We run polymer test laboratories and build our own laboratory equipment. Filling and timing glass capillary viscometers by hand takes up two technicians on every shift, so we want an automatic bench sample changer for viscometers.

1. It takes sixteen of our 100 ml bottles in one load: 56 mm in diameter, 100 mm high, GL45 neck.
2. It serves two Ubbelohde viscometers with flushing tubes. Each is 337 mm tall and has a 9 mm capillary tube. Both must be visible from the front.
3. It brings 20 ml from any bottle into either viscometer within 30 s, at up to 10 mPa·s. Samples are dissolved in formic acid or m-cresol.
4. The bath runs from 20 to 80 °C, steady within 0.02 K. One temperature at a time is enough. Chilled water is at hand.
5. The two timing levels lie 40 mm apart within 0.05 mm.
6. The bench place is 1500 mm wide, 800 mm deep and 1200 mm high, and carries 200 kg, bath liquid included. Nothing may pass the bench's edge during a run. Covers may open over the aisle.
7. The bench is high, so bottles must load with their bases no more than 350 mm above it.
8. A viscometer comes out without draining the bath or unscrewing covers.
9. A 200 ml spill on top must reach neither bath nor electrics.
10. A stop button, or any opened cover, stops all motors. Nothing restarts by itself.
11. Mains is 115 or 230 V, by cords that fit C14 inlets. The PC speaks RS-232 through 9-pin plugs.
12. We need 30 a year, at no more than €15,000 each for parts and labour. Our sheet-metal and machine shop will build them. It may spend €3,000 on tooling for any one shape, and one fitter assembles each machine.

---

**What has to move, and how far**

Sixteen bottles 56 mm wide need a field of about 340 by 250 mm. Two viscometers in one bath need about 600 mm beside it. I put the bottles on the left and the bath on the right, in a cabinet 1300 wide. Two baths would allow two temperatures, but the bench decides against them. The machine is 103 kg with an empty bath of 28 kg. The tank holds 556 x 217 x 349 mm, or 42 l to the brim, and the samples add 3 kg, which makes 148 kg. A second such bath would bring it to 218 kg.

The sample could travel through a pump, valves and long hoses. Every valve would then be wetted by acid and carry sample over. I let the syringe travel instead: a needle under a glass cylinder draws from the bottle, moves across and pushes the sample into a docking station. There is no valve between bottle and viscometer.

The bottles stand from x = 158 to 416, the docks from 572 to 1076.5. An X travel from 138 to 1092 leaves at least 15 mm at each end. Y runs 250 mm, Z 150 mm.

**Carrying a tower that reaches forward**

The beams run along the rear, so the front stays open for loading. The price is tipping. I estimate tower and syringe at 5.5 kg. With Y fully forward they hang about 410 mm ahead of the beam: 5.5 x 9.81 x 0.41 = 22 Nm. One 20 mm rail would take this across its own width, with about 1100 N on its balls. A second rail on the top beam, 276 mm higher, cuts that to 80 N. So two blocks run on the lower rail and one on the upper.

A ball screw over a metre long would cost more than a belt and gain nothing here, since the dock's funnel guides the needle. The X motor gives 1.26 Nm into a 3:1 gearbox. At 90 % efficiency and a pulley radius of 15.9 mm that is 214 N at rest, and I rate it at 150 N in motion. Moving 10 kg at 2 m/s² takes 20 N plus friction. That surplus could hurt a hand, so the driver reads an encoder and lets go at a lag of 2 mm.

Y hangs on two miniature rails under the tower's top plate. Its 0.42 Nm motor on a 6.4 mm pulley radius gives 66 N at rest, for a need of about 10 N. Z has a Tr10x2 screw. Its lead angle is 4°, below the friction angle of 5.7° at a coefficient of 0.1, so it holds without a brake.

**A syringe for acid**

A 23 mm bore and a 60 mm stroke give 24.9 ml. At 10 mm/s the flow is 4.2 ml/s. Through the needle's 2 mm bore, 117 mm long, a 10 mPa·s sample loses 8 x 0.01 x 0.117 x 4.2e-6 / (π x 1e-12) = 0.13 bar, so suction is safe. Even 1 bar on the piston is only 42 N, against a drive rated at 200 N.

On its way to the viscometer the sample touches glass, PTFE, stainless 316, a hose and, at the dock, an FFKM ring. The piston is a thin PTFE cap on a 316 core, and a dry O-ring inside presses its skirt on the glass. Each viscometer has one dock for filling and one for waste.

**Bottles low for hands, high for the needle**

The needle must clear the deck, so it needs the bottles high: the rack's floor is then at 493 mm. That is too high for loading. A longer Z would make the tower taller, so I lift the rack instead. It sinks 200 mm, to 293 mm, behind a door that opens downward. A flap above gives access in the raised position.

I estimate lift, rack and samples at 9 kg, or 88 N. The 0.4 Nm gearmotor on a Tr12x3 screw at 30 % efficiency gives 2π x 0.3 x 0.4 / 0.003 = 250 N at most, and I rate it at 150 N. The load stands 218 mm ahead of the rods, so each 70 mm bushing sees about 140 N at its ends.

**Bath, glass and light**

The tank is welded 304 with clamped glass panes front and rear, and a light panel behind. A bought 1000 W immersion thermostat stirs it and has a cooling coil. Each viscometer stands in a titanium frame that hangs in the bath's lid. Two separate light holders would need setting, so one milled fork carries both timing levels, reamed in one jig. Each bore lies in a zone of 0.03 mm, so at 20 °C their distance holds within 0.03. Reamed at 20 °C, an aluminium fork would add 40 x 23e-6 x 60 = 0.055 mm at 80 °C, more than the brief allows in all. So the fork is titanium, reamed to 39.99 mm at 20 °C, which makes 40.00 at 50 °C. Its frame is of the same metal and can't strain it.

The deck over the bath is a welded pan. Its three hatches have edges 3 mm high and loose lids. Stands and thermostat lift straight out through them. All liquids leave through the right side, in front of the bulkhead that closes off the electrics.

**What thirty a year allows**

A welded steel frame would need its rail seats machined after welding. At €15,000 I prefer sawn, anodised slot profiles. M8 screws in their ends join them, with the heads in the neighbour's slot. Panels are laser-cut and folded. Most small blocks are milled in two set-ups. Door, flap, cheeks and bath front are formed from ABS sheet over raised tools, because injection moulds of this size would far exceed €3,000. That asks for 2 to 3° of draft and rounded edges. Motors, rails, screws, controller and thermostat are bought.

**Wires, and one fitter**

The tower's cable runs through one energy chain behind the wall and a second in the tower. The stop button and three cover switches feed relays in series on the motors' 24 V rail. Air pumps, fan and the thermostat's stirrer would run on, so the same relays also feed the first two and a contactor in the thermostat's mains. The controller reads their contacts and waits for a new start.

The fitter bolts up the frame and clocks the X rails parallel. Tower and lift are built on a bench and hung in. Electrics follow, then deck, hinged covers and cheeks, before bath and rack go in. The bath slides in from the front with its drip tray, and the stands drop in from above. For service the back panel comes off while the cables stay in their glands.

**Check against the brief**

1. Bottles: met. The needle reaches all sixteen, but stops 5 mm above their floors, so about 10 ml stays in each.
2. Viscometers: met. Two stands, each behind a window of 160 x 260 mm that shows both timing levels and all of the 337 mm glass but the top 70 mm and the lowest 7 mm.
3. Transfer: met, about 20 s for 20 ml to the farther filling dock (3 down, 4.8 draw, 3 up, 3.8 across, 0.9 dock, 4.8 push), before ramps. How 316, the FFKM ring, the hoses and the PP waste block bear both solvents is to be tested.
4. Temperature: range and 0.02 K to be tested. Heating 42 l by 60 K with 1000 W takes at least 2.9 h, a price of the single large bath.
5. Timing levels: to be tested from 20 to 80 °C. The bores hold 0.03 mm by tolerance, measured on each fork, and at either end of the range the titanium adds its share: 0.03 + 40 x 8.6e-6 x 30 = 0.04 mm. That leaves 0.01 mm for the light guides' play in the bores, which the H7 tolerance of a 2.2 mm bore can use up alone. How the guides are held without play has to be worked out first.
6. Place: open until the hood of item 10 is laid out. It takes some of the depth, and must open below 1200 mm or over the aisle. Without it the width is 1320 with the stop button, depth 711 with the tower fully forward, which leaves 89 mm for the plugs behind, height 1011 with the lamp. A stand being lifted out reaches 1070. Mass is 148 kg.
7. Loading: met. The bottles stand at 293 mm, and their bases pass over the rack's upper plate at 285 + 58 = 343 mm, rear rows first.
8. Changing a viscometer: met, through its hatch once hoses and plug are off. The stand measures 108 x 87 mm, the smaller hatch 114 x 94 mm.
9. Spill: met on the deck, if the bench is level. The pan holds about 260 ml below the hatch edges, even with its drain blocked. The bath cover's display opening would let liquid in, so a glass pane is glued in behind it. Missed elsewhere: liquid on the bath cover can run down the 13 mm gap behind it, liquid behind the rear wall can seep past the back shelf's ends into the electrics, and the bottle bay has no pan, only a shield that sheds drips clear of the lift motor. Three things have to be worked out: a gutter under the gap that lets the cover's heels swing past its ends, a rim that seals the back shelf against beam and walls, and a bay pan that reaches round the lift's spine.
10. Stopping: met for all five axes, the air pumps, the fan and the thermostat's stirrer by the stop button and the three hinged covers, to be proved on each machine. So is the restart: the controller also switches the relays' coils, and must hold them off until a new start. Missed for the rest: the loose hatch lids have no switch. The tower itself runs in the open, so a hand can still be pushed: by X until the lag trip acts, by Y and Z without any such trip. A switched clear hood must enclose tower and hatches; how it clears flap, bath cover, plugs and a stand on its way out has to be worked out. Each stop or opened cover also cuts the thermostat's mains until a new start, so the bath drifts and timing must wait until it is steady again.
11. Connections: met, with two C14 inlets and two 9-pin sockets. The 24 V supply takes both voltages. The thermostat takes only one, so it is bought to suit the laboratory's mains. At 115 V its inlet has 10 A fuses instead of 5 A, as 1000 / 115 = 8.7 A.
12. Cost: not costed. Stock profiles, the belt, the single bath and formed covers serve it. Parts, labour and each forming tool, against its €3,000, must be priced before release. Assembly by one fitter is open too: a lifting aid for the 28 kg bath has to be chosen.

One more weak spot: the drip tray holds 3.3 l. It catches drips, not a burst tank. That stays open: a path that leads 42 l away from the mains must be laid out before release. Toughened laminated glass, glued over the bath front's windows, keeps knocks off the panes and a hot jet off people.

**A needle in the open, liquid near the mains**

The model below doesn't have the switched hood, the gutter behind the bath cover, the back shelf's sealed rim, the bottle bay's pan, a path for the water of a burst tank or a hold without play for the light guides. All of them hold up its release.

design.py (build123d, millimetres) builds the pieces and their assembly, and ends with product, the parts list, where each made piece names the folder of its shop programs. Its other words: bodies: what moves as one, the first standing still; joins: how the copies of a body hold; joints: a tree, each at 0 in the pose drawn; stops: copies that meet at the end of a range; couples: gears, screws, belts and cables; cables: drawn only; order: each copy with the way it comes from, and how far; show: about six seconds of the product at work; yearly: how many are made in a year; spec: the ratings, loads, sizes and flows of such a product; drives: what moves each axis; tools: tool points with their payload; tolerances: datums, sizes and fits that matter, by piece. Part 1 of 7:

FILE: design.py
"""Viscometer sample changer: a gantry with X, Y, Z and piston axes, a rack lift and a bath with two measuring positions.

Cabinet pieces are drawn from the cabinet's datum (left cheek, front of the base, bench), tower pieces from the
needle's axis, bath pieces from the middle of the bath's underside, and all others from their own axis or face.
"""

import math
from collections import namedtuple
from functools import cache

from build123d import *


X, Y, Z = Vector(1, 0, 0), Vector(0, 1, 0), Vector(0, 0, 1)
CUT = Mode.SUBTRACT

# ---------------------------------------------------------------- frame
WIDTH, DEPTH, HEIGHT = 1300, 528, 962
BAR, HALF = 40, 20  # slot profile 40 x 40 with 8 mm slots
SLOT_GAP, SLOT_LIP, SLOT_WIDE, SLOT_DEEP, CORE = 8.2, 2.2, 21, 12.2, 6.8
KEY_HOLE = 7  # for the key of the joint screws
CAP = 4
BASE_Z = 52
BASE_UNDER, BASE_TOP = BASE_Z - HALF, BASE_Z + HALF
CHEEK, WALL, PANEL = 44, 1, 1.5  # cheek, stainless sheet, aluminium sheet
LEFT, RIGHT = CHEEK + WALL, WIDTH - CHEEK - WALL
SIDE_X = (CHEEK - HALF, WIDTH - CHEEK + HALF)
PARTITION_X = 530
BAY_X = (LEFT + PARTITION_X - WALL) / 2
CROSS_X = (PARTITION_X + HALF, 1120)
WALL_Y = 360
FRONT_Y, BAY_RAIL_Y, BEAM_Y, REAR_Y = HALF, 125, WALL_Y + HALF, DEPTH - CAP - HALF
BULKHEAD_Y, BACK_Y = WALL_Y - PANEL, DEPTH - CAP
X_RAIL_Z, TOP_BEAM_Z = 655, 901
WALL_SLOT_Z, BEAM_UNDER, BEAM_TOP = X_RAIL_Z + BAR, X_RAIL_Z - HALF, TOP_BEAM_Z + HALF
DECK_Z, DECK_Y, BAY_DECK_Y = 630, 156, 250
PAN_Z, PAN_FRONT, PAN_RIM, DECK_TAB_Y, DECK_TAB_Z = 620, 638, 632, (195, 240), 608  # the docking deck is a pan that holds spilt solvent
PAN_DRAIN_AT, PAN_DRAIN_D, PAN_DRAIN_L = (1190, 265), 8, 25
HATCH_Y, WIDE_HATCH, NARROW_HATCH = 164, (136, 146), (114, 94)  # stands, thermometer and thermostat lift out through hatches in the deck
COAMING, HATCH_LID_T, SKIRT, LID_PLAY = 3, 6, 2, 0.5
BACK_TOP, SHELF_LAP = 680, 24
TRAY_X, TRAY_Y, TRAY_H, TRAY_T = (PARTITION_X + 1, RIGHT - 1), (94, BULKHEAD_Y), 18, 0.8  # the bath stands in it; its rear lip stops on the bulkhead
TRAY_SCREW_Y, CLEAT_H, CLEAT_PLAY = 80, 14, 0.5
FEET = [(SIDE_X[0], y) for y in (60, 490)] + [(x, y) for x in (572, 1190) for y in (FRONT_Y, REAR_Y)]

# ---------------------------------------------------------------- covers
SKIN, DRAFT, EDGE, CORNER = 3, 3, 6, 9
CHEEK_ARC = 1555
CHEEK_BOSSES = [(110, 130), (170, 560), (465, 130), (465, 890)]
SWITCH_X, SWITCH_Z, SWITCH_HOLE = 22, 143, 20
PLUG_Y, PLUG_HOLE = 380, 10
BUTTON_AT, BUTTON_THREAD = (225, 700), 16  # the stop button, on the outside of the right cheek
LID_WIDTH, LUG = 482, 12
LUG_X = LID_WIDTH / 2 - 10 - LUG / 2
DOOR_FOOT, DOOR_LEAN, DOOR_HIGH, DOOR_DEEP = (-4, BASE_UNDER), 12, 415, 30
FLAP_FOOT, FLAP_LEAN, FLAP_HIGH, FLAP_DEEP = (-92, 451), -5, 189, 24
PIVOTS = {"door": (36, 95), "flap": (20, 615), "cover": (135, 620)}
LID_SWING, PIVOT_D, PIVOT_PITCH = 80, 8, 28
PIVOT_ROUND, PIVOT_CLOCK = 2, 45 - LID_SWING / 2  # each pivot drives its lid by a square end, clocked alike on both sides
HEELS, HEEL_W, HEEL_L, HEEL_AT = {"flap": -5, "cover": -38}, 18, 50, 42  # each meets a buffer when its lid is open
DOOR_STOP_W, DOOR_STOP_Y, DOOR_STOP_T = 300, 78, 3
GUARDS = {"door": (-33, 400), "flap": (-47, 480), "cover": (45, 560)}  # safety switches
FRONT_LEFT, FRONT_FACE, FRONT_RIM, FRONT_LOW, FRONT_HIGH, FRONT_CROWN = 532, -16, 49, 76, 438, 12
RECESS_X, RECESS_Z, RECESS_Y, RECESS_DRAFT = (563, 1160), (108, 405), 89, 2
VIEW_W, VIEW_Z, VIEW_LAP, VIEW_T = 182, (124, 384), 8, 6.8  # laminated glass covers the bath front's openings
SILL_X, SILL_TOP, LUG_Y, LUG_Z, LUG_GRIP = (548, 1242), 84, 70, 421, 7
COVER_TOP, COVER_KNEE, COVER_REAR, COVER_FOOT, COVER_GAP = 637, 56, 143, (-18, 473), 5.5
COVER_X = (PARTITION_X + COVER_GAP + LUG, RIGHT - COVER_GAP - LUG)
DISPLAY_X, DISPLAY_Z = (744, 852), (505, 578)
GRIP, GRIP_WALL, GRIP_Y = 20, 1.5, 4

# ---------------------------------------------------------------- X axis
NEEDLE_X, NEEDLE_Y = 330, 200
X_RANGE = (-192, 762)
RAIL_W, RAIL_H, RAIL_PITCH, BLOCK_H, BLOCK_L, BLOCK_HOLES = 20, 15.5, 60, 28, 70, 32  # size 20 profile rail
LOWER_RAIL, UPPER_RAIL = (46, 1208, 22), (145, 1020, 30)  # start, length, first hole
BLOCK_U = 40
BELT_Z, BELT_Y, BELT_W, BELT_T, PULLEY_R = 930, 327.5, 20, 2.2, 15.3  # HTD 5M, 20 teeth
BELT_PITCH, X_TAKE_UP, MOTOR_PLAY = 5, 3, 2.5  # the idler block and the two belt motors shift to tension their belts
IDLER_X, DRIVE_X = 74, 1217.5
TUBE_X, TUBE_Y, TUBE_Z, TUBE_WALL, LID_T = (98, 1182), 335.5, 927, 2, 2
TUBE_DEEP = 30  # tube 40 x 30: the belt clamp passes in front of it and the upper guide block behind it
BLOCK_REAR = WALL_Y - WALL - 0.5  # the end blocks hang in front of the rear wall
TUBE_UNDER, TUBE_TOP, BLOCK_FLOOR = TUBE_Z - HALF, TUBE_Z + HALF, 917
STOP_X, STOP_Y, STOP_Z = 128, 372, 938
X_SENSOR_AT, X_FLAG_U = (66, 414), -80  # a flag on the arm passes over the X switch
NEMA23, NEMA17 = 47.14, 31
X_PULLEY_Z, X_HUB, X_FLANGE, ROLLER_Z, ROLLER_H = 910, 9, 36, 918.7, 22.4
AXLE_D, IDLER_SHIM, IDLER_LID_T = 6, 0.5, 4

# ---------------------------------------------------------------- tower, from the needle's axis
TOWER_HALF, TOWER_FRONT, TOWER_REAR, TOWER_NECK, TOWER_TAIL, TOWER_ROUND = 87.5, -128, 150, 96, 307, 26
TOWER_LOW, TOWER_TOP, TOWER_WING = 645, 996, (681, 900)
SIGHT_U, SIGHT_W, SIGHT_Z = -25, 35, (675, 838)
LAMP_AT, LAMP_HOLE = (-67, -70), 12
CARRIAGE_V, CARRIAGE_HALF, CARRIAGE_LOW, PLATE = 100, 75, 634, 10
CARRIAGE_NECK, NECK_Z, ROOT_U = 50, 905, 42  # the plate's neck stays clear of the idler's flanges
ARM_Z = BEAM_TOP + BLOCK_H
WEB_TOP, PRONG_TOP, PRONG_U, PRONG_W = ARM_Z + PLATE, ARM_Z + 22, 50, 32
MINI_W, MINI_H, MINI_L, MINI_BLOCK_H, MINI_BLOCK_L, MINI_HOLES = 15, 10, 320, 16, 59, 25  # size 15 miniature rail
MINI_PITCH, MINI_FIXED, Z_RAIL_L, Z_RAIL_FIXED = 40, (20, 100, 220, 300), 288, (24, 104, 184, 264)
STOP_T, STOP_H, STOP_SCREW, STOP_BUFFER = 12, 15, 5, (12, 10.5)  # a block across each end of a rail carries two buffers
Y_TRAVEL, Z_TRAVEL, STROKE, LIFT_TRAVEL = 250, 150, 60, 200
Y_BLOCK_V, Y_RAIL_V, SLIDE_T = 5.5, -30, 8
Y_SLIDE_Z = PRONG_TOP + MINI_BLOCK_H
Y_BELT_U, Y_BELT_Z, Y_MOTOR_V, Y_CLAMP_V = 75, 969, 300, 274
FINE_W, FINE_T, FINE_R, WHEEL_R, FINE_HUB = 6, 1.4, 6.1, 12.5, 5.6  # GT2 belt, 20 and 40 teeth
FINE_MIDDLE = FINE_HUB + 0.5 + (FINE_W + 1) / 2
Y_SENSOR_AT, HARNESS_U, HARNESS_V = (-PRONG_U, 214), -20, 92
Y_CHAIN_U, Y_CHAIN_W, Y_CHAIN_H, Y_CHAIN_R, Y_CHAIN_L = 46, 23, 15, 48, 380  # energy chain in the tower, 19 links of 20
Y_CHAIN_V, Y_CHAIN_END, Y_CHAIN_FLOOR, Y_CHAIN_DROP = (56, 35), 22, 2, 22  # its end on the tower and the one under the arm
Y_CHAIN_Z = (ARM_Z - Y_CHAIN_DROP - Y_CHAIN_H - 2 * Y_CHAIN_R, ARM_Z - Y_CHAIN_DROP)  # the underside of its lower run, and the top of the upper one
Y_CHAIN_HOLES, Y_TIE_AT, Y_TIE_HALF = [(-4, -5), (-4, 5)], -27, 5.6
WING_Z, DOSER_TIE_AT = (700, Y_CHAIN_Z[0] - LID_T), (68, -60)
Z_PLATE_V, Z_PLATE_LOW, Z_RAIL_Z, Z_BLOCKS, Z_SENSOR_AT = 55, 648, 669, (856, 921), (24, 944)
Z_PLATE_REAR, SLIDE_REAR = Z_PLATE_V + PLATE, Z_PLATE_V - MINI_BLOCK_H
SLIDE_V, SLIDE_HALF = SLIDE_REAR - SLIDE_T, 30
Z_SCREW_AT, Z_BEARING_Z, Z_MOTOR_Z, Z_SCREW_END = (-58, 30), 835, 885, 652
SEAT_Z, SEAT_T, SEAT_D = 806, 12, 32
YOKE_Z, YOKE_T, KEEPER_T, BRIDGE_Z, PUMP_MOTOR_V = 858, 15, 2, 941, -49.6
GUIDES, GUIDE_D, GUIDE_SEAT = [(-24, 9), (24, 9)], 6, 5
DOWEL_D, DOWEL_L, DOWEL_U, SEAT_LEAD_IN = 3, 16, 18.5, 2
DOWEL_SLOT = (4, DOWEL_D + 0.02)
PISTON_SENSOR_AT, PISTON_BUFFER_AT, PISTON_PAD = (-20, -8), (20, -8), 7.5  # two pads stop the yoke short of the switch
TIP_Z, HEAD_Z, FLOOR_Z, BORE, GLASS_D, GLASS_Z = 651, 756, 772, 23, 28, (772, 848)  # 25 ml
ROD_HEAD, ROD_PLAY = 3, 0.15  # the rod's head lies between yoke and keeper
JACKET_D, PISTON_H, ROD_D, CUSHION_T = 38, 22, 16, 1.5  # the cushion is an O-ring 24 x 2, squeezed by a quarter
CORE_D, GROOVE_D, GROOVE_W, PISTON_GROOVE, PISTON_CORD = 21.4, 19, 2, 8.5, 1.5  # for an O-ring 19 x 1.5
LIP_D, CAP_END, CAP_WALL, CAP_L = BORE + 0.04, 2, 0.8, 13  # the piston's PTFE cap
BEAD, BEAD_Z, BEAD_RAMP = 0.4, (4, 5.5), 0.7  # its bead lies deeper than the O-ring, which so never passes it
CAP_RIM, CAP_LEAD_IN = 0.5, 1  # its mouth is wider than the O-ring, and closes on it at 17 degrees
BUFFER, BIG_BUFFER, SENSOR_L, SENSOR_GAP = 8, 15, 30, 2
TIGHT = 0.015  # a bearing's seat or a pin's hole is so much under its size
SMALL_BEARING, BIG_BEARING = (6, 15, 5, 1.2, 17), (8, 19, 6, 1.5, 22)  # F696 and F698: bore, outside, width, and the flange's width and diameter
WHEEL_Z, Z_COUPLING_Z = BRIDGE_Z + PLATE + SMALL_BEARING[3], Z_MOTOR_Z - 34.5
JUNCTION_AT, JUNCTION_SIZE, SPACER = (58, 756), (44, 100), 6
PCB = 1.6

# ---------------------------------------------------------------- lift and rack
LIFT_Y, LIFT_ROD_X, LIFT_ROD_D, LIFT_SEAT = 318, 90, 16, 6
SPINE_T, BRACKET_T, PLATFORM_T = 6, 12, 8
SPINE_Y = BULKHEAD_Y - SPINE_T
PLATFORM_Z, BUSHING_L = 485, 70
LIFT_LOW, LIFT_HIGH = PLATFORM_Z - PLATFORM_T - LIFT_TRAVEL - BUFFER, PLATFORM_Z + BUSHING_L + BUFFER
PLATFORM_REAR = LIFT_Y + 24
LIFT_MOTOR_Z, LIFT_BUFFER_X = 203, LIFT_ROD_X + 12.5
LIFT_SWITCHES = [(BAY_X - 40, PLATFORM_Z - PLATFORM_T / 2 - down) for down in (LIFT_TRAVEL, 0)]  # the platform's rear edge passes in front of them
LIFT_FLOAT = 1  # between the spindle's upper shoulder and its bearing
RACK_Y, RACK_SIZE, RACK_T, RACK_GAP, RACK_PITCH = 100, (336, 252), 8, 42, (86, 60)
RACK_PINS, RACK_PIN_D, RACK_PIN_H, RACK_SINK = [(-RACK_PITCH[0], 0), (RACK_PITCH[0], -RACK_PITCH[1] / 2)], 16, 18, 4  # one pin is offset, so that the rack seats one way only
BOTTLE_D, BOTTLE_H = 56, 100
RACK_POSTS = [(i * RACK_PITCH[0], k * RACK_PITCH[1]) for i in (-1, 1) for k in (-1, 1)]
RACK_PLACES = [((i - 1.5) * RACK_PITCH[0], (k - 1.5) * RACK_PITCH[1]) for i in range(4) for k in range(4)]

# ---------------------------------------------------------------- bath, stands and docking stations
BATH_X, BATH_Y, BATH_W, BATH_D, BATH_H, BATH_T = 836, 222, 605, 250, 370, 1.5
WINDOW_X, WINDOW_Z, WINDOW, PANE_T, FRAME_T, GASKET_T = 164, 180, (160, 260), 4, 8, 3
PANE_LAP, BED_T, PAD_T, CLAMP_T = 7, 3, 2, 6
PANE_SQUEEZE = (GASKET_T + PANE_T + PAD_T - FRAME_T) / (GASKET_T + PAD_T)  # of gasket and pad
TANK_HALF, TANK_Y, TANK_LOW, TANK_TOP = 279.5, BATH_D / 2 - WALL - CLAMP_T - FRAME_T, 18, BATH_H - BATH_T
WINDOW_HOLES = [(i * 97.5, z) for i in (-1, 1) for z in (-123, -41, 41, 123)] + [(x, k * 147.5) for k in (-1, 1) for x in (-70, 0, 70)]
DRAIN_AT = (-60, 42)
HEAD_W, HEAD_Y, HEAD_H, FLANGE_Y, FLANGE_T = 130, (-55, 55), 165, 82, 8  # the thermostat's head
THERMOSTAT_HOLES, COOLANT_AT, WELL_AT = [(-54, 69), (54, 69)], [(0, 69), (24, 69)], (-WINDOW_X - 70, -14)
HEATER_AT, STIRRER_AT, HEATER_OPENING = (-26, 22), (28, -16), ((-60, 60), (-51, 57))
STAND_Y, SPARE_Y, OPENING, COLLAR, BLANK_T, SPIGOT = -16, 66, (100, 68), (108, 76, 8), 5, 3
STAND_W, STAND_FACE, STAND_T, STAND_LOW, STAND_HIGH = 90, 14, 8, -325, 70
STAND_WINDOW, STAND_SCREW_X, CRADLE = 66, 39, 2
TUBES = {"capillary": (-10, 9), "vent": (13, 6), "fill": (24, 9), "flush": (39, 6)}  # place and diameter
TUBE_V, MOUTH_Z, TIMING_Z, TIMING_GAP, HOLDER_Z = -6, 10, -128, 39.99, -40  # the gap grows to 40.00 at 50 degrees
GLASS_LOW, CONNECTOR_GRIP, CONNECTOR_H, HOSE_D = STAND_LOW - CRADLE, 12, 16, 4
FIBRE_D, FIBRE_R, FIBRE_V, FORK_HALF = 2.2, 10, 28, 11  # the light guides turn back through each fork and rise behind the frame
TIMING_LEVELS, FORK_T, FORK_TIP = (TIMING_Z, TIMING_Z + TIMING_GAP), 6, -12
FIBRE_X = [TUBES["capillary"][0] + k * (FORK_HALF + FIBRE_R) for k in (-1, 1)]
TRAP_X, TRAP_Y = 252, {"capillary": 30, "vent": -70}  # a safety bottle in each of a viscometer's two air lines
TRAP_D, TRAP_H, TRAP_FLOOR, TRAP_SENSOR_Z = 36, 76, 12, 24
TRAP_SPOTS = [(k * TRAP_X, y) for k in (-1, 1) for y in TRAP_Y.values()]
DOCK_ASIDE, DOCK_Y, DOCK_WASHER = ((-100, 76.5), (-76.5, 76.5)), NEEDLE_Y - 10, 1.5  # a docking station on each side of each stand's hatch, short of the end of Y
DOCK_HOLE = 14.2
DOCK_X = [BATH_X + k * WINDOW_X + x for k, pair in zip((-1, 1), DOCK_ASIDE) for x in pair]
DOCK_END, DOCK_SPIGOT, DOCK_THREAD, FERRULE_H, UNION_DEEP = -26, -2.2, (-4.7, -13), 3, 9
SEAL_SEAT, SEAL_Z, DOCKED = 5.8, (-7.8, -6), -43.5  # the docked needle squeezes the O-ring into its seat by 13 %

# ---------------------------------------------------------------- electrics
RACK_X, MODULE_Z, MODULE_PITCH, MODULE, MODULE_T = 690, 540, 50.8, (50.5, 128.4), 2.5  # 3 U, 10 HP
MODULE_HOLES = [(i * 17.8, k * 61.2) for i in (-1, 1) for k in (-1, 1)]
CARD_X, CARD_Y, CARD, BACKPLANE, SUBRACK_DEEP = 20, 62, (120, 100), (206, 130), 134
HOSE_PORTS, HANDLES, BLANK_AT, SERIAL_AT, SOCKET_AT = [(-9, 28), (8, 28)], [(-12, -51), (-12, 49)], (5, -3), (-13, -26), (8, -31)
PUMP_AT, VALVE_AT = (52, 26), (52, -2)
EXHAUST_AT, SERIAL_PITCH, BARB = (3, 45), 25, 2.6  # barbs are for silicone hose 4 x 2
PORT_X, PORT_Z, PORT_T, PORT_STUD = 828, (502, 528, 554, 580), 22, 6
PORT_LEFT, PORT_RIGHT, PORT_Y = PORT_X - 12, PORT_X + 16, BULKHEAD_Y - 8
GEAR_X, GEAR_Z, GEAR_T, GEAR_SCREW_X = (850, 1240), (36, 672), 4, (880, 1210)
GEAR_Y = WALL_Y + BAR + GEAR_T
SUPPLY_AT, CONTROLLER_AT, INTERLOCK_AT, EARTH_AT = (928, 208), (1120, 160), (1110, 330), (866, 360)
LIFT_DRIVER_AT, CONTACTOR_AT = (1214, 330), (1096, 612)
INTERLOCK_PLUGS = {"supply": (50, -41), "controller": (25, -41), "modules": (2, -41), "signals": (-42, -41), "door": (58, 41), "flap": (45, 41), "cover": (32, 41), "stop": (19, 41),
                   "lift": (-8, 41), "drives": (-38, 41)}
JUNCTION_PLUGS = {"trailing": (-12, 11), "z motor": (11, 26), "z switch": (11, 6), "lamp": (11, -12), "piston motor": (-8, -20), "piston switch": (9, -30)}
CARD_SOCKETS, FUSES = [(bay - 1.5) * MODULE_PITCH + CARD_X for bay in range(4)], [(50, -4), (24, -25)]
BACKPLANE_PLUGS = {"power": (68, 0), "bus": (68, -20)}
INTERLOCK_SIZE, DRIVER_X, DRIVER_Z = (150, 100), (1000, 1060, 1120, 1180), 520
FAN_AT, INLETS, SERIAL_X, SERIAL_Z = (700, 300), [(800, 130), (1190, 602)], (1095, 1145), 250
LIGHT_SIZE = (540, 250, 7.5)
GROMMET_HOLE, TRAILING_GLAND, MOTOR_GLAND, MAINS_GLAND = 24, 25, 16, 20
BULKHEAD_WAYS = {"lift": (120, 150), "bath": INLETS[1], "guard": (470, 590)}
SWITCH_WAY, BUTTON_WAY, GUARD_WAY, CHAIN_WAY = (445, 160), (445, 395), (110, 530), (580, 450)
LEAD_Z = (SWITCH_WAY[1] - 6, SWITCH_WAY[1] + 6)  # the leads of mains switch and stop button stay inside their cheeks, and pass through the posts
HOSE_WAYS = WASTE_WAY, COOLANT_WAY, SPILL_WAY = (330, 541), (BATH_Y + COOLANT_AT[0][1], 503), (PAN_DRAIN_AT[1], 541)  # all liquids leave by the right side
DRAIN_WAY, HOSE_LANE = (BATH_Y + DRAIN_AT[0], BASE_TOP + TRAY_T + DRAIN_AT[1]), 311  # hoses cross behind the thermostat's hatch
MOTOR_WAY, MOTOR_DROP, LIGHT_WAY = (DRIVE_X, 780), (DRIVE_X, 418), (BATH_X - 50, BASE_TOP + WINDOW_Z)
CHAIN_Y, CHAIN_W, CHAIN_H, CHAIN_R, CHAIN_L, CHAIN_END = CHAIN_WAY[1], 36, 20, 75, 740, 30  # energy chain, 37 links of 20
CHAIN_U, TROUGH_X, TROUGH_Z = 52, (625, 1175), WALL_SLOT_Z + HALF
CHAIN_X = NEEDLE_X + CHAIN_U + sum(X_RANGE) / 2  # its fixed end lies under the middle of the stroke
CHAIN_Z = (TROUGH_Z + PANEL, TROUGH_Z + PANEL + 2 * CHAIN_R)  # the undersides of its two runs
CHAIN_HOLES = [(-CHAIN_END / 2, k * (CHAIN_W / 2 - 3)) for k in (-1, 1)]
TIE_U, TIE_HALF = 14, 11.5

TOWER = Location((NEEDLE_X, NEEDLE_Y, 0))
BATH = Location((BATH_X, BATH_Y, BASE_TOP + TRAY_T))
RACK = Location((BAY_X, RACK_Y, PLATFORM_Z))
STANDS = [BATH * Pos(x, STAND_Y, BATH_H) for x in (-WINDOW_X, WINDOW_X)]
SPARES = [BATH * Pos(x, SPARE_Y, BATH_H) for x in (-WINDOW_X, WINDOW_X)]
TRAPS = [BATH * Pos(*at, BATH_H) for at in TRAP_SPOTS]
DOCKS = [Location((x, DOCK_Y, PAN_Z + DOCK_WASHER)) for x in DOCK_X]
HATCHES = [(Location((x, HATCH_Y + size[1] / 2, PAN_Z)), size) for x, size in ((BATH_X - WINDOW_X - 11, WIDE_HATCH), (BATH_X, WIDE_HATCH), (BATH_X + WINDOW_X, NARROW_HATCH))]
CHAIN_ENDS = [Location((CHAIN_X, CHAIN_Y, CHAIN_Z[0])), Location((NEEDLE_X + CHAIN_U, CHAIN_Y, CHAIN_Z[1]))]
BAYS = [Location((RACK_X + (k - 1.5) * MODULE_PITCH, BULKHEAD_Y, MODULE_Z)) for k in range(4)]
MODULES = BAYS[1:3]
DOOR = Location((BAY_X, *DOOR_FOOT), (90 + DOOR_LEAN, 0, 0))
FLAP = Location((BAY_X, *FLAP_FOOT), (90 + FLAP_LEAN, 0, 0))


def sin(angle):
    return math.sin(math.radians(angle))


def cos(angle):
    return math.cos(math.radians(angle))


def tan(angle):
    return math.tan(math.radians(angle))


def place(point, up=Z, across=None):
    return Location(Plane(origin=point, x_dir=across, z_dir=up))


def seats(way, *points):
    """Where screw heads bear, each head toward way."""
    return [place(p, way) for p in points]


def about(middle, size):
    return middle - size / 2, middle + size / 2


def square(side, centre=(0, 0), high=None):
    return [(centre[0] + i * side / 2, centre[1] + k * (high or side) / 2) for i in (-1, 1) for k in (-1, 1)]


def board_holes(size):
    return square(size[0] - 9, high=size[1] - 9)


def cheek_y(z):
    """The cheeks' front edge at a height."""
    return CHEEK_ARC - math.sqrt(CHEEK_ARC**2 - (z - BASE_TOP) ** 2)


def on_lid(lid, point):
    """A cabinet point (y, z) as seen from the door or the flap: up along its face, and out of it."""
    local = (lid.inverse() * Pos(BAY_X, *point)).position
    return local.Y, local.Z


def from_pivot(lid, angle, along, aside):
    y, z = PIVOTS[lid]
    return y + along * cos(angle) - aside * sin(angle), z + along * sin(angle) + aside * cos(angle)


def heel(lid):
    """Corners of a lid's heel in the cabinet, with their radii."""
    return [(*from_pivot(lid, HEELS[lid], along, k * HEEL_W / 2), radius) for along, k, radius in ((0, -1, 0), (HEEL_L, -1, 5), (HEEL_L, 1, 5), (0, 1, 0))]


def door_swing():
    """How far the door opens, until the rim of its foot meets the door stop."""
    _, y, z = (DOOR * Pos(0, SKIN, -DOOR_DEEP)).position - Vector(0, *PIVOTS["door"])
    return round(math.degrees(math.asin((BASE_TOP - PIVOTS["door"][1]) / math.hypot(y, z)) - math.atan2(z, y)))


SWINGS = {"door": door_swing(), "flap": LID_SWING, "cover": LID_SWING}
LID_STOPS = [(face, from_pivot(lid, HEELS[lid] - LID_SWING, HEEL_AT, -(HEEL_W + BIG_BUFFER) / 2)) for lid, face in (("flap", "bay"), ("cover", "bath"))]
SLOPE_ANGLE = math.degrees(math.atan2(COVER_TOP - COVER_FOOT[1], COVER_KNEE - COVER_FOOT[0]))
SLOPE = Plane((0, *COVER_FOOT), X, (0, -sin(SLOPE_ANGLE), cos(SLOPE_ANGLE)))
COVER_HOLES = [tuple(SLOPE.from_local_coords((0, s, -11)))[1:] for s in (50, 140)] + [(100, COVER_TOP - 11)]
SWITCH_TILT = math.degrees(math.asin((SWITCH_Z - BASE_TOP) / CHEEK_ARC))
SWITCH = place((SWITCH_X, cheek_y(SWITCH_Z) + (CHEEK - SWITCH_X) * tan(DRAFT), SWITCH_Z), (-tan(DRAFT), -cos(SWITCH_TILT), sin(SWITCH_TILT)), (cos(SWITCH_TILT), -tan(DRAFT), 0))
BUTTON = place((WIDTH, *BUTTON_AT), X, Y)
PLUG = place((SIDE_X[1], PLUG_Y, HEIGHT - HALF * tan(DRAFT)), (tan(DRAFT), 0, 1))
# Each metal panel round the mains has an earth lug on a bare spot: its place, and the panel's thickness
BONDED = {"Back panel": (place((740, BACK_Y, 170), -Y, X), PANEL), "Left wall": (place((LEFT, 450, 260), X, Y), WALL), "Right wall": (place((RIGHT, 450, 260), -X, -Y), WALL),
          "Bulkhead": (place((820, WALL_Y, 455), Y, -X), PANEL), "Base plate": (place((760, 425, BASE_UNDER), Z, Y), PANEL), "Back shelf": (place((1060, 470, BACK_TOP - PANEL), -Z, Y), PANEL)}
GEAR_EARTHS = len(BONDED) + 3  # a row on the gear plate, with a lug for each panel, both inlets and the supply
EARTHS = [place((EARTH_AT[0] + 14 * k, GEAR_Y, EARTH_AT[1]), Y, -X) for k in range(GEAR_EARTHS)] + [at for at, t in BONDED.values()]
# The Y chain's ends, from the needle's axis: the links leave each toward the front, and the upper one is turned over
Y_CHAIN_ENDS = [place((Y_CHAIN_U, v, z), up, -Y) for v, z, up in zip(Y_CHAIN_V, Y_CHAIN_Z, (Z, -Z))]
# End stops: each stands on its rail's bed, and its x looks at the guide block
STOP_REACH = MINI_BLOCK_L / 2 + BUFFER
Y_STOPS = [place((PRONG_U, v, Y_SLIDE_Z), -Z, way) for v, way in ((Y_BLOCK_V - STOP_REACH, Y), (Y_BLOCK_V + Y_TRAVEL + STOP_REACH, -Y))]
Z_STOPS = [place((0, Z_PLATE_V, z), -Y, way) for z, way in ((Z_BLOCKS[0] - Z_TRAVEL - STOP_REACH, Z), (Z_BLOCKS[1] + STOP_REACH, -Z))]
STOP_HOLES = [(-STOP_T / 2, k * STOP_SCREW) for k in (-1, 1)]
STOP_BUFFERS = seats(X, *[(0, k * STOP_BUFFER[0], STOP_BUFFER[1]) for k in (-1, 1)])

# Each profile: where it starts, the way it runs, and its length.
BARS = {
    "Side rail-1": ((SIDE_X[0], CAP, BASE_Z), Y, DEPTH - 2 * CAP),
    "Side rail-2": ((SIDE_X[1], CAP, BASE_Z), Y, DEPTH - 2 * CAP),
    "Post-1": ((SIDE_X[0], BEAM_Y, BASE_TOP), Z, BEAM_TOP - BASE_TOP),
    "Post-2": ((SIDE_X[1], BEAM_Y, BASE_TOP), Z, BEAM_TOP - BASE_TOP),
    "Inner post-1": ((BAY_X, BEAM_Y, BASE_TOP), Z, BEAM_UNDER - BASE_TOP),
    "Inner post-2": ((CROSS_X[0], BEAM_Y, BASE_TOP), Z, BEAM_UNDER - BASE_TOP),
    "Cross rail-1": ((CROSS_X[0], BAR, BASE_Z), Y, WALL_Y - BAR),
    "Cross rail-2": ((CROSS_X[1], BAR, BASE_Z), Y, WALL_Y - BAR),
    "Long rail-1": ((LEFT, REAR_Y, BASE_Z), X, RIGHT - LEFT),
    "Long rail-2": ((LEFT, BEAM_Y, TOP_BEAM_Z), X, RIGHT - LEFT),
    "Middle rail-1": ((LEFT, BEAM_Y, BASE_Z), X, RIGHT - LEFT),
    "Front rail-1": ((PARTITION_X, FRONT_Y, BASE_Z), X, RIGHT - PARTITION_X),
    "Bay rail-1": ((LEFT, BAY_RAIL_Y, BASE_Z), X, PARTITION_X - WALL - LEFT),
    "X beam-1": ((LEFT, BEAM_Y, X_RAIL_Z + HALF), X, RIGHT - LEFT),
}


def bar_place(name):
    start, way, _ = BARS[name]
    return place(start, way, (way.Z, way.X, way.Y))


# ---------------------------------------------------------------- screws
PITCH = {2.5: 0.45, 3: 0.5, 4: 0.7, 5: 0.8, 6: 1, 8: 1.25}
CLEARANCE = {2.5: 2.9, 2.9: 3.2, 3: 3.4, 3.5: 3.9, 4: 4.5, 4.2: 4.6, 5: 5.5, 6: 6.6, 8: 9}
CLINCH_HOLE = 5.4
PILOT = {2.9: 2.2, 3.5: 2.7, 4.2: 3.2}
Screws = namedtuple("Screws", "size seats frames", defaults=[[Location()]])


def slot(bar, way, *points):
    """Points on a profile's face that take a slot nut."""
    return [(bar, place(p, way, BARS[bar][1])) for p in points]


# Screws into slot nuts: size, the thickness that they clamp, and where.
SLOTTED = {
    "Base screw": ("ISO4762 M5x12", PANEL,
                   slot("Front rail-1", -Z, *[(x, FRONT_Y, BASE_UNDER) for x in (648, 798, 948, CROSS_X[1])])
                   + slot("Side rail-2", -Z, (SIDE_X[1], FRONT_Y, BASE_UNDER))
                   + slot("Cross rail-1", -Z, (CROSS_X[0], 90, BASE_UNDER)) + slot("Cross rail-2", -Z, (CROSS_X[1], 90, BASE_UNDER))
                   + slot("Bay rail-1", -Z, (BAY_X, BAY_RAIL_Y, BASE_UNDER))
                   + slot("Long rail-1", -Z, *[(x, REAR_Y, BASE_UNDER) for x in (100, 650, 1120)])),
    "Wall screw": ("ISO7380 M5x10", WALL,
                   slot("Long rail-2", -Y, *[(x, WALL_Y, TOP_BEAM_Z) for x in (132, 466, 834, 1168)])
                   + slot("X beam-1", -Y, *[(x, WALL_Y, WALL_SLOT_Z) for x in (76, 466, 834, 1224)])),
    "Bulkhead screw": ("ISO7380 M5x12", PANEL + WALL,
                       slot("Post-1", X, *[(CHEEK, BEAM_Y, z) for z in (220, 560)]) + slot("Post-2", -X, *[(WIDTH - CHEEK, BEAM_Y, z) for z in (220, 560)])
                       + slot("Inner post-2", -Y, *[(CROSS_X[0], WALL_Y, z) for z in (120, 590)])),
    "Partition screw": ("ISO7380 M5x10", WALL, slot("Cross rail-1", -X, (PARTITION_X, 300, BASE_Z))),
    "Tray screw": ("ISO7380 M5x10", PANEL, [nut for k, x in enumerate(CROSS_X, 1) for nut in slot(f"Cross rail-{k}", Z, (x, TRAY_SCREW_Y, BASE_TOP))]),
    "Back screw": ("ISO7380 M5x10", PANEL, slot("Long rail-1", Y, *[(x, BACK_Y, BASE_Z) for x in (100, 650, 1200)])),
    "Shelf screw": ("ISO7380 M5x10", PANEL, slot("X beam-1", Y, *[(x, WALL_Y + BAR, WALL_SLOT_Z) for x in (100, 650, 1160)])),
    "Trough screw": ("ISO7380 M5x10", PANEL, slot("X beam-1", Z, *[(x, BEAM_Y, TROUGH_Z) for x in (TROUGH_X[0] + 25, sum(TROUGH_X) / 2, TROUGH_X[1] - 25)])),
    "Door stop screw": ("ISO7380 M5x12", DOOR_STOP_T, slot("Bay rail-1", Z, *[(BAY_X + x, BAY_RAIL_Y, BASE_TOP) for x in about(0, DOOR_STOP_W / 2)])),
    "Gear plate screw": ("ISO7380 M5x12", GEAR_T,
                         slot("Middle rail-1", Y, *[(x, WALL_Y + BAR, BASE_Z) for x in GEAR_SCREW_X]) + slot("X beam-1", Y, *[(x, WALL_Y + BAR, X_RAIL_Z) for x in GEAR_SCREW_X])),
    "Sill screw": ("ISO4762 M5x20", SILL_TOP - BASE_TOP, slot("Front rail-1", Z, *[(x, FRONT_Y, BASE_TOP) for x in (640, 1150)])),
    "Spine screw": ("ISO4762 M5x16", SPINE_T + PANEL, slot("Inner post-1", -Y, *[(BAY_X, WALL_Y, z) for z in (88, 600)])),
    "Idler block screw": ("ISO4762 M5x16", 6, slot("Long rail-2", Z, *[(x, BEAM_Y, BEAM_TOP) for x in (62, 88)])),
    "Drive block screw": ("ISO4762 M5x35", TUBE_TOP - LID_T - BEAM_TOP, slot("Long rail-2", Z, *[(x, BEAM_Y, BEAM_TOP) for x in (1204, 1240)])),
}
SLOT_NUTS = [nut for _, _, nuts in SLOTTED.values() for nut in nuts]
FOOT_BARS = ["Side rail-1"] * 2 + ["Front rail-1", "Long rail-1"] * 2
FOOT_NUTS = [slot(bar, -Z, (*at, BASE_UNDER))[0] for bar, at in zip(FOOT_BARS, FEET)]
END_JOINTS = [(BEAM_Y, BASE_Z), (REAR_Y, BASE_Z), (BEAM_Y, X_RAIL_Z), (BEAM_Y, WALL_SLOT_Z), (BEAM_Y, TOP_BEAM_Z)]
LOWER_HOLES = [LOWER_RAIL[2] + k * RAIL_PITCH for k in range(20)]
UPPER_HOLES = [UPPER_RAIL[2] + k * RAIL_PITCH for k in range(17)]
WALL_FACES = {"left": (LEFT, X), "bay": (PARTITION_X - WALL, -X), "bath": (PARTITION_X, X), "right": (RIGHT, -X)}
HUNG = [("door", "left"), ("door", "bay"), ("flap", "left"), ("flap", "bay"), ("cover", "bath"), ("cover", "right")]
WATCHED = [("door", "bay"), ("flap", "bay"), ("cover", "bath")]


def through_wall(face, *points):
    """Seats of screws that come through a wall from behind the face named."""
    x, way = WALL_FACES[face]
    return seats(-way, *[(x - way.X * WALL, y, z) for y, z in points])


SCREWS = {name: Screws(size, [at * Pos(0, 0, grip) for _, at in nuts]) for name, (size, grip, nuts) in SLOTTED.items()} | {
    "Left joint screw": Screws("ISO7380 M8x20", seats(-X, *[(CHEEK - SLOT_LIP, y, z) for y, z in END_JOINTS + [(BAY_RAIL_Y, BASE_Z)]])),
    "Right joint screw": Screws("ISO7380 M8x20", seats(X, *[(WIDTH - CHEEK + SLOT_LIP, y, z) for y, z in END_JOINTS + [(FRONT_Y, BASE_Z)]])),
    "Bay joint screw": Screws("ISO7380 M8x20", seats(X, (PARTITION_X + SLOT_LIP, BAY_RAIL_Y, BASE_Z))),
    "Cross joint screw": Screws("ISO7380 M8x20", seats(Y, *[(x, WALL_Y + SLOT_LIP, BASE_Z) for x in CROSS_X]) + seats(-Y, *[(x, BAR - SLOT_LIP, BASE_Z) for x in CROSS_X])),
    "Post joint screw": Screws("ISO7380 M8x20", seats(-Z, *[(x, BEAM_Y, BASE_TOP - SLOT_LIP) for x in (*SIDE_X, BAY_X, CROSS_X[0])])
                               + seats(Z, *[(x, BEAM_Y, BEAM_UNDER + SLOT_LIP) for x in (BAY_X, CROSS_X[0])])),
    "Cheek screw": Screws("TAPPING 4.2x13", seats(X, *[(LEFT, y, z) for y, z in CHEEK_BOSSES]) + seats(-X, *[(RIGHT, y, z) for y, z in CHEEK_BOSSES])),
    "Deck screw": Screws("TAPPING 3.5x9.5", [s for face in ("bath", "right") for s in through_wall(face, *[(y, DECK_TAB_Z) for y in DECK_TAB_Y])]),
    "Deck rim screw": Screws("TAPPING 3.5x6.5", seats(Y, *[(x, WALL_Y, PAN_RIM - 5.5) for x in (835, 1170)])),
    "Bay deck screw": Screws("TAPPING 3.5x9.5", [s for face in ("left", "bay") for s in through_wall(face, (275, DECK_Z - 17), (310, DECK_Z - 17))]),
    "Pivot screw": Screws("ISO7380 M3x6", [s for lid, face in HUNG for s in through_wall(face, *[(PIVOTS[lid][0] + k * PIVOT_PITCH / 2, PIVOTS[lid][1]) for k in (-1, 1)])]),
    "Guard screw": Screws("ISO7380 M3x6", [s for lid, face in WATCHED for s in through_wall(face, *[(GUARDS[lid][0], GUARDS[lid][1] + k * 8) for k in (-1, 1)])]),
    "Lid stop screw": Screws("ISO7380 M4x6", [s for face, at in LID_STOPS for s in through_wall(face, at)]),
    "Front screw": Screws("ISO7380 M4x8", seats((0, -sin(DRAFT), -cos(DRAFT)), *[(592 + k * 128, -5.5, FRONT_LOW + (FRONT_FACE + 5.5) * tan(DRAFT)) for k in range(5)])),
    "Front lug screw": Screws("ISO4762 M4x12", seats(X, (PARTITION_X + LUG_GRIP, LUG_Y, LUG_Z)) + seats(-X, (RIGHT - LUG_GRIP, LUG_Y, LUG_Z))),
    "Cover end screw": Screws("TAPPING 3.5x9.5", seats(X, *[(COVER_X[0] + WALL, y, z) for y, z in COVER_HOLES]) + seats(-X, *[(COVER_X[1] - WALL, y, z) for y, z in COVER_HOLES])),
    "Grip screw": Screws("ISO7380 M4x25", seats(-Z, *[(x, GRIP_Y, COVER_FOOT[1] - GRIP) for x in (600, 892.5, 1185)])),
    # X axis
    "Lower rail screw": Screws("ISO4762 M5x16", seats(-Y, *[(LOWER_RAIL[0] + x, WALL_Y - 7, X_RAIL_Z) for x in LOWER_HOLES])),
    "Upper rail screw": Screws("ISO4762 M5x16", seats(Z, *[(UPPER_RAIL[0] + x, BEAM_Y, BEAM_TOP + 7) for x in UPPER_HOLES[::2]])),
    "X motor screw": Screws("ISO7380 M5x50", seats(Z, *[(x, y, TUBE_TOP) for x, y in square(NEMA23, (DRIVE_X, BELT_Y))])),
    "Tube screw": Screws("ISO7380 M4x10", seats(-Z, (TUBE_X[0] + 10, TUBE_Y, TUBE_UNDER), (TUBE_X[1] - 10, TUBE_Y, TUBE_UNDER))),
    "Idler lid screw": Screws("ISO10642 M3x10", seats(Z, *[(IDLER_X + x, BLOCK_REAR - 5, TUBE_TOP) for x in (-16, 16)])),
    "Carriage screw": Screws("ISO4762 M5x40", seats(-Y, *[(u, CARRIAGE_V, z) for k in (-1, 1) for u, z in square(BLOCK_HOLES, (k * BLOCK_U, X_RAIL_Z))]), [TOWER]),
    "X clamp screw": Screws("ISO4762 M4x16", seats(-Y, *[(u, CARRIAGE_V, z) for u, z in square(64, (0, BELT_Z - 0.5), 29)]), [TOWER]),
    "Arm screw": Screws("ISO4762 M5x16", seats(Z, *[(u, v, WEB_TOP) for u, v in square(BLOCK_HOLES, (BLOCK_U, BEAM_Y - NEEDLE_Y))]), [TOWER]),
    "Arm root screw": Screws("ISO4762 M5x20", seats(Z, *[(u, CARRIAGE_V + PLATE / 2, WEB_TOP) for u in (-ROOT_U, 0, ROOT_U)]), [TOWER]),
    "Chain bracket screw": Screws("ISO4762 M4x10", seats(-Z, *[(u, 216, ARM_Z - LID_T) for u in (0, 40)]), [TOWER]),
    "Fixed chain screw": Screws("ISO7380 M3x10", [CHAIN_ENDS[0] * s for s in seats(-Z, *[(*at, -PANEL) for at in CHAIN_HOLES])]),
    "Moving chain screw": Screws("ISO7380 M3x10", seats(-Z, *[(CHAIN_U + u, CHAIN_Y - NEEDLE_Y + v, CHAIN_Z[1] - LID_T) for u, v in CHAIN_HOLES]), [TOWER]),
    # Y axis and tower
    "Y block screw": Screws("ISO4762 M3x25", seats(-Z, *[(u, v, ARM_Z) for k in (-1, 1) for u, v in square(MINI_HOLES, (k * PRONG_U, Y_BLOCK_V))]), [TOWER]),
    "Y rail screw": Screws("ISO10642 M4x16", seats(Z, *[(k * PRONG_U, Y_RAIL_V + v, Y_SLIDE_Z + SLIDE_T) for k in (-1, 1) for v in MINI_FIXED]), [TOWER]),
    "Y stop screw": Screws("ISO10642 M4x16", [at * s for at in Y_STOPS for s in seats(-Z, *[(*hole, -SLIDE_T) for hole in STOP_HOLES])], [TOWER]),
    "Lower Y chain screw": Screws("ISO7380 M3x10", [Y_CHAIN_ENDS[0] * Pos(*at, Y_CHAIN_FLOOR) for at in Y_CHAIN_HOLES], [TOWER]),
    "Upper Y chain screw": Screws("ISO7380 M3x30", [Y_CHAIN_ENDS[1] * Pos(*at, Y_CHAIN_FLOOR) for at in Y_CHAIN_HOLES], [TOWER]),
    "Y motor screw": Screws("ISO7380 M3x14", seats(Z, *[(u, v, WEB_TOP) for u, v in square(NEMA17, (Y_BELT_U, Y_MOTOR_V))]), [TOWER]),
    "Y hanger screw": Screws("ISO10642 M3x14", seats(Z, *[(Y_BELT_U + 1, Y_CLAMP_V + v, Y_SLIDE_Z + SLIDE_T) for v in (-8.5, 8.5)]), [TOWER]),
    "Y clamp screw": Screws("ISO7380 M3x10", seats(X, (Y_BELT_U + FINE_R + 4, Y_CLAMP_V, Y_BELT_Z + 7)), [TOWER]),
    "Z plate screw": Screws("ISO10642 M5x20", seats(Z, *[(u, Z_PLATE_V + PLATE / 2, Y_SLIDE_Z + SLIDE_T) for u in (-22, 0, 22)]), [TOWER]),
    "Tower back screw": Screws("ISO7380 M4x10", seats(Y, *[(u, Z_PLATE_REAR + PANEL, z) for u in (-22, 22) for z in (705, 850)]), [TOWER]),
    "Tower cover screw": Screws("ISO7380 M4x8", [s for k in (-1, 1) for s in seats(k * X, *[(k * TOWER_HALF, TOWER_REAR - 10, z) for z in (692, 889)])], [TOWER]),
    "Junction screw": Screws("ISO4762 M3x14", seats(-Y, *[(JUNCTION_AT[0] + u, Z_PLATE_V - SPACER - PCB, JUNCTION_AT[1] + z) for u, z in board_holes(JUNCTION_SIZE)]), [TOWER]),
    # Z axis and piston
    "Z rail screw": Screws("ISO10642 M4x16", seats(Y, *[(0, Z_PLATE_REAR, Z_RAIL_Z + z) for z in Z_RAIL_FIXED]), [TOWER]),
    "Z stop screw": Screws("ISO10642 M4x16", [at * s for at in Z_STOPS for s in seats(-Z, *[(*hole, -PLATE) for hole in STOP_HOLES])], [TOWER]),
    "Z bearing screw": Screws("ISO10642 M4x20", seats(Y, *[(Z_SCREW_AT[0] + u, Z_PLATE_REAR, Z_BEARING_Z + PLATE / 2) for u in (-12, 12)]), [TOWER]),
    "Z mount screw": Screws("ISO10642 M4x20", seats(Y, *[(Z_SCREW_AT[0] + u, Z_PLATE_REAR, Z_MOTOR_Z - PLATE / 2) for u in (-7, 7)]), [TOWER]),
    "Z motor screw": Screws("ISO4762 M3x14", seats(-Z, *[(u, v, Z_MOTOR_Z - PLATE) for u, v in square(NEMA17, Z_SCREW_AT)]), [TOWER]),
    "Z nut screw": Screws("ISO7380 M3x10", seats(Z, *[(Z_SCREW_AT[0], Z_SCREW_AT[1] + v, SEAT_Z + SEAT_T + 4) for v in (-10, 10)]), [TOWER]),
    "Slide screw": Screws("ISO7380 M3x12", seats(-Y, *[(u, SLIDE_V, z) for at in Z_BLOCKS for u, z in square(MINI_HOLES, (0, at))]), [TOWER]),
    "Seat screw": Screws("ISO4762 M4x16", seats(Y, *[(u, SLIDE_REAR, SEAT_Z + SEAT_T / 2) for u in (-24, 24)]), [TOWER]),
    "Bridge screw": Screws("ISO4762 M4x16", seats(Y, *[(u, SLIDE_REAR, BRIDGE_Z + PLATE / 2) for u in (-24, 24)]), [TOWER]),
    "Piston motor screw": Screws("ISO7380 M3x14", seats(Z, *[(u, v, BRIDGE_Z + PLATE) for u, v in square(NEMA17, (0, PUMP_MOTOR_V))]), [TOWER]),
    "Piston nut screw": Screws("ISO7380 M3x10", seats(Z, *[(0, v, YOKE_Z + YOKE_T + 4) for v in (-10, 10)]), [TOWER]),
    "Keeper screw": Screws("ISO7380 M3x8", seats(-Z, *[(u, -6, YOKE_Z - KEEPER_T) for u in (-15.5, 15.5)]), [TOWER]),
    "Seat lock screw": Screws("ISO4026 M4x14", seats(X, (SLIDE_HALF, 0, SEAT_Z + SEAT_T / 2)), [TOWER]),
    # lift and rack
    "Lift bracket screw": Screws("ISO10642 M5x20", seats(Y, *[(BAY_X + x, BULKHEAD_Y, z) for z in (LIFT_LOW - BRACKET_T / 2, LIFT_HIGH + BRACKET_T / 2) for x in (-50, 50)])),
    "Lift mount screw": Screws("ISO10642 M5x20", seats(Y, *[(BAY_X + x, BULKHEAD_Y, LIFT_MOTOR_Z + BRACKET_T / 2) for x in (-20, 20)])),
    "Lift motor screw": Screws("ISO4762 M3x16", seats(Z, *[(x, y, LIFT_MOTOR_Z + BRACKET_T + TRAY_T) for x, y in square(25, (BAY_X, LIFT_Y))])),
    "Lift rod screw": Screws("ISO4762 M6x16", [s for way, z in ((-Z, LIFT_LOW - BRACKET_T), (Z, LIFT_HIGH + BRACKET_T)) for s in seats(way, *[(BAY_X + k * LIFT_ROD_X, LIFT_Y, z) for k in (-1, 1)])]),
    "Bushing screw": Screws("ISO4762 M4x14", seats(Z, *[(x, y, PLATFORM_Z + 6) for k in (-1, 1) for x, y in square(27, (BAY_X + k * LIFT_ROD_X, LIFT_Y))])),

    "Lift nut screw": Screws("ISO4762 M4x12", seats(Z, *[(BAY_X + x, LIFT_Y, PLATFORM_Z + 5) for x in (-14.5, 14.5)])),
    "Rack screw": Screws("ISO10642 M5x20", seats(-Z, *[(x, y, 0) for x, y in RACK_POSTS]) + seats(Z, *[(x, y, 2 * RACK_T + RACK_GAP) for x, y in RACK_POSTS]), [RACK]),
    # bath and stands
    "Window screw": Screws("ISO7380 M4x14", seats(-Y, *[(k * WINDOW_X + x, -BATH_D / 2, WINDOW_Z + z) for k in (-1, 1) for x, z in WINDOW_HOLES]), [BATH, BATH * Rot(0, 0, 180)]),
    "Thermostat screw": Screws("ISO4762 M4x12", seats(Z, *[(*at, BATH_H + FLANGE_T) for at in THERMOSTAT_HOLES]), [BATH]),
    "Handle screw": Screws("ISO4762 M4x16", seats(-Z, (-30, 0, -SPIGOT), (30, 0, -SPIGOT)), SPARES),
    "Trap screw": Screws("TAPPING 3.5x9.5", seats(-Z, *[(*at, TANK_TOP) for at in TRAP_SPOTS]), [BATH]),
    "Stand foot screw": Screws("ISO10642 M4x20", seats(-Z, *[(x, STAND_FACE + STAND_T / 2, STAND_LOW - PLATE) for x in (-STAND_SCREW_X, STAND_SCREW_X)]), STANDS),
    "Stand head screw": Screws("ISO4762 M4x16", seats(Z, *[(x, STAND_FACE + STAND_T / 2, STAND_HIGH + 8) for x in (-STAND_SCREW_X, STAND_SCREW_X)]), STANDS),
    "Collar screw": Screws("ISO4762 M4x25", seats(Y, *[(x, COLLAR[1] / 2, COLLAR[2] / 2) for x in (-20, 20)]), STANDS),
    "Holder screw": Screws("TAPPING 2.9x16", seats(Y, *[(x, STAND_FACE + STAND_T, HOLDER_Z + 4) for x in (-STAND_SCREW_X, STAND_SCREW_X)]), STANDS),
    "Fork screw": Screws("ISO7380 M3x14", seats(Y, *[(x, STAND_FACE + STAND_T, z) for z in about(sum(TIMING_LEVELS) / 2, 30) for x in (-STAND_SCREW_X, STAND_SCREW_X)]), STANDS),
    # electrics
    "Module screw": Screws("ISO7045 M2.5x10", seats(-Y, *[(x, -MODULE_T, z) for x, z in MODULE_HOLES]), BAYS),
    "Card front screw": Screws("ISO7045 M2.5x6", seats(-Y, *[(CARD_X - 5, -MODULE_T, z) for z in (-43, 43)]), MODULES),
    "Card screw": Screws("ISO7045 M2.5x6", seats(X, *[(CARD_X + PCB, y, z) for y, z in [(8, -43), (8, 43)] + [(at[0] + k * 12, at[1]) for at in (PUMP_AT, VALVE_AT) for k in (-1, 1)]]), MODULES),
    "Subrack screw": Screws("ISO7380 M4x6", seats(-Y, *[(x, BULKHEAD_Y, z) for x, z in square(224, (RACK_X, MODULE_Z), 90)])),
    "Backplane screw": Screws("ISO7045 M2.5x8", seats(Y, *[(RACK_X + x, WALL_Y + SUBRACK_DEEP + PCB, MODULE_Z + z) for x, z in board_holes(BACKPLANE)])),
    "Port block screw": Screws("TAPPING 3.5x13", seats(Y, (PORT_X, WALL_Y, PORT_Z[0] - 16), (PORT_X, WALL_Y, PORT_Z[-1] + 16))),
    "Backlight screw": Screws("ISO7380 M4x6", seats(Y, *[(x, WALL_Y, z) for x, z in square(500, (BATH_X, BASE_TOP + WINDOW_Z), 220)])),
    "Supply screw": Screws("ISO4762 M4x8", seats(Y, *[(x, GEAR_Y + 4, z) for x, z in square(127, SUPPLY_AT, 150)])),
    "Controller screw": Screws("ISO4762 M4x8", seats(Y, *[(CONTROLLER_AT[0] + k * 96, GEAR_Y + 4, CONTROLLER_AT[1]) for k in (-1, 1)])),
    "Driver screw": Screws("ISO4762 M4x8", seats(Y, *[(x, GEAR_Y + 4, DRIVER_Z + k * 56) for x in DRIVER_X for k in (-1, 1)])),
    "Lift driver screw": Screws("ISO4762 M4x8", seats(Y, *[(LIFT_DRIVER_AT[0], GEAR_Y + 4, LIFT_DRIVER_AT[1] + k * 42) for k in (-1, 1)])),
    "Contactor screw": Screws("ISO4762 M4x8", seats(Y, *[(CONTACTOR_AT[0] + k * 36, GEAR_Y + 4, CONTACTOR_AT[1]) for k in (-1, 1)])),
    "Interlock screw": Screws("ISO4762 M3x12", seats(Y, *[(INTERLOCK_AT[0] + x, GEAR_Y + SPACER + PCB, INTERLOCK_AT[1] + z) for x, z in board_holes(INTERLOCK_SIZE)])),
    "Earth screw": Screws("ISO4762 M4x6", [at * Pos(0, 0, 1) for at in EARTHS]),
    "Fan screw": Screws("ISO7380 M4x10", seats(Y, *[(x, BACK_Y + PANEL, z) for x, z in square(105, FAN_AT)])),
    "Panel screw": Screws("ISO7380 M4x6", seats(Y, *[(x, BACK_Y + PANEL, BACK_TOP - 14) for x in (100, 466, 834, 1200)])),
    "Socket screw": Screws("ISO7045 M3x6", seats(Y, *[(x + k * 20, BACK_Y + PANEL, z) for x, z in INLETS for k in (-1, 1)])),
    # set screws, each on a flat of its shaft; they and the spindles' lock nuts are fitted with thread locker
    "X pulley screw": Screws("ISO4026 M4x6", seats(X, (DRIVE_X + 11, BELT_Y, X_PULLEY_Z + X_HUB / 2))),
    "Y pulley screw": Screws("ISO4026 M3x4", seats(X, (Y_BELT_U + 6, Y_MOTOR_V, Y_BELT_Z - FINE_MIDDLE + FINE_HUB / 2)), [TOWER]),
    "Piston pulley screw": Screws("ISO4026 M3x4", seats(X, (6, PUMP_MOTOR_V, WHEEL_Z + FINE_HUB / 2), (6.5, 0, WHEEL_Z + FINE_HUB / 2)), [TOWER]),
    "Z coupling screw": Screws("ISO4026 M3x6", seats(X, (Z_SCREW_AT[0] + 7.5, Z_SCREW_AT[1], Z_MOTOR_Z - 30), (Z_SCREW_AT[0] + 8, Z_SCREW_AT[1], Z_MOTOR_Z - 16)), [TOWER]),
    "Lift coupling screw": Screws("ISO4026 M4x8", seats(X, (BAY_X + 11.5, LIFT_Y, LIFT_MOTOR_Z + 20), (BAY_X + 10.5, LIFT_Y, LIFT_MOTOR_Z + 38))),
}
# Screws that stand in the bath, its vapour or spilt sample are A4.
WET_SCREWS = ("Window", "Deck rim", "Tray", "Thermostat", "Handle", "Trap", "Stand foot", "Stand head", "Collar", "Holder", "Fork", "Rack")
# Those that are in view are A2.
BRIGHT_SCREWS = ("Base", "Wall", "Lower rail", "Tower cover")
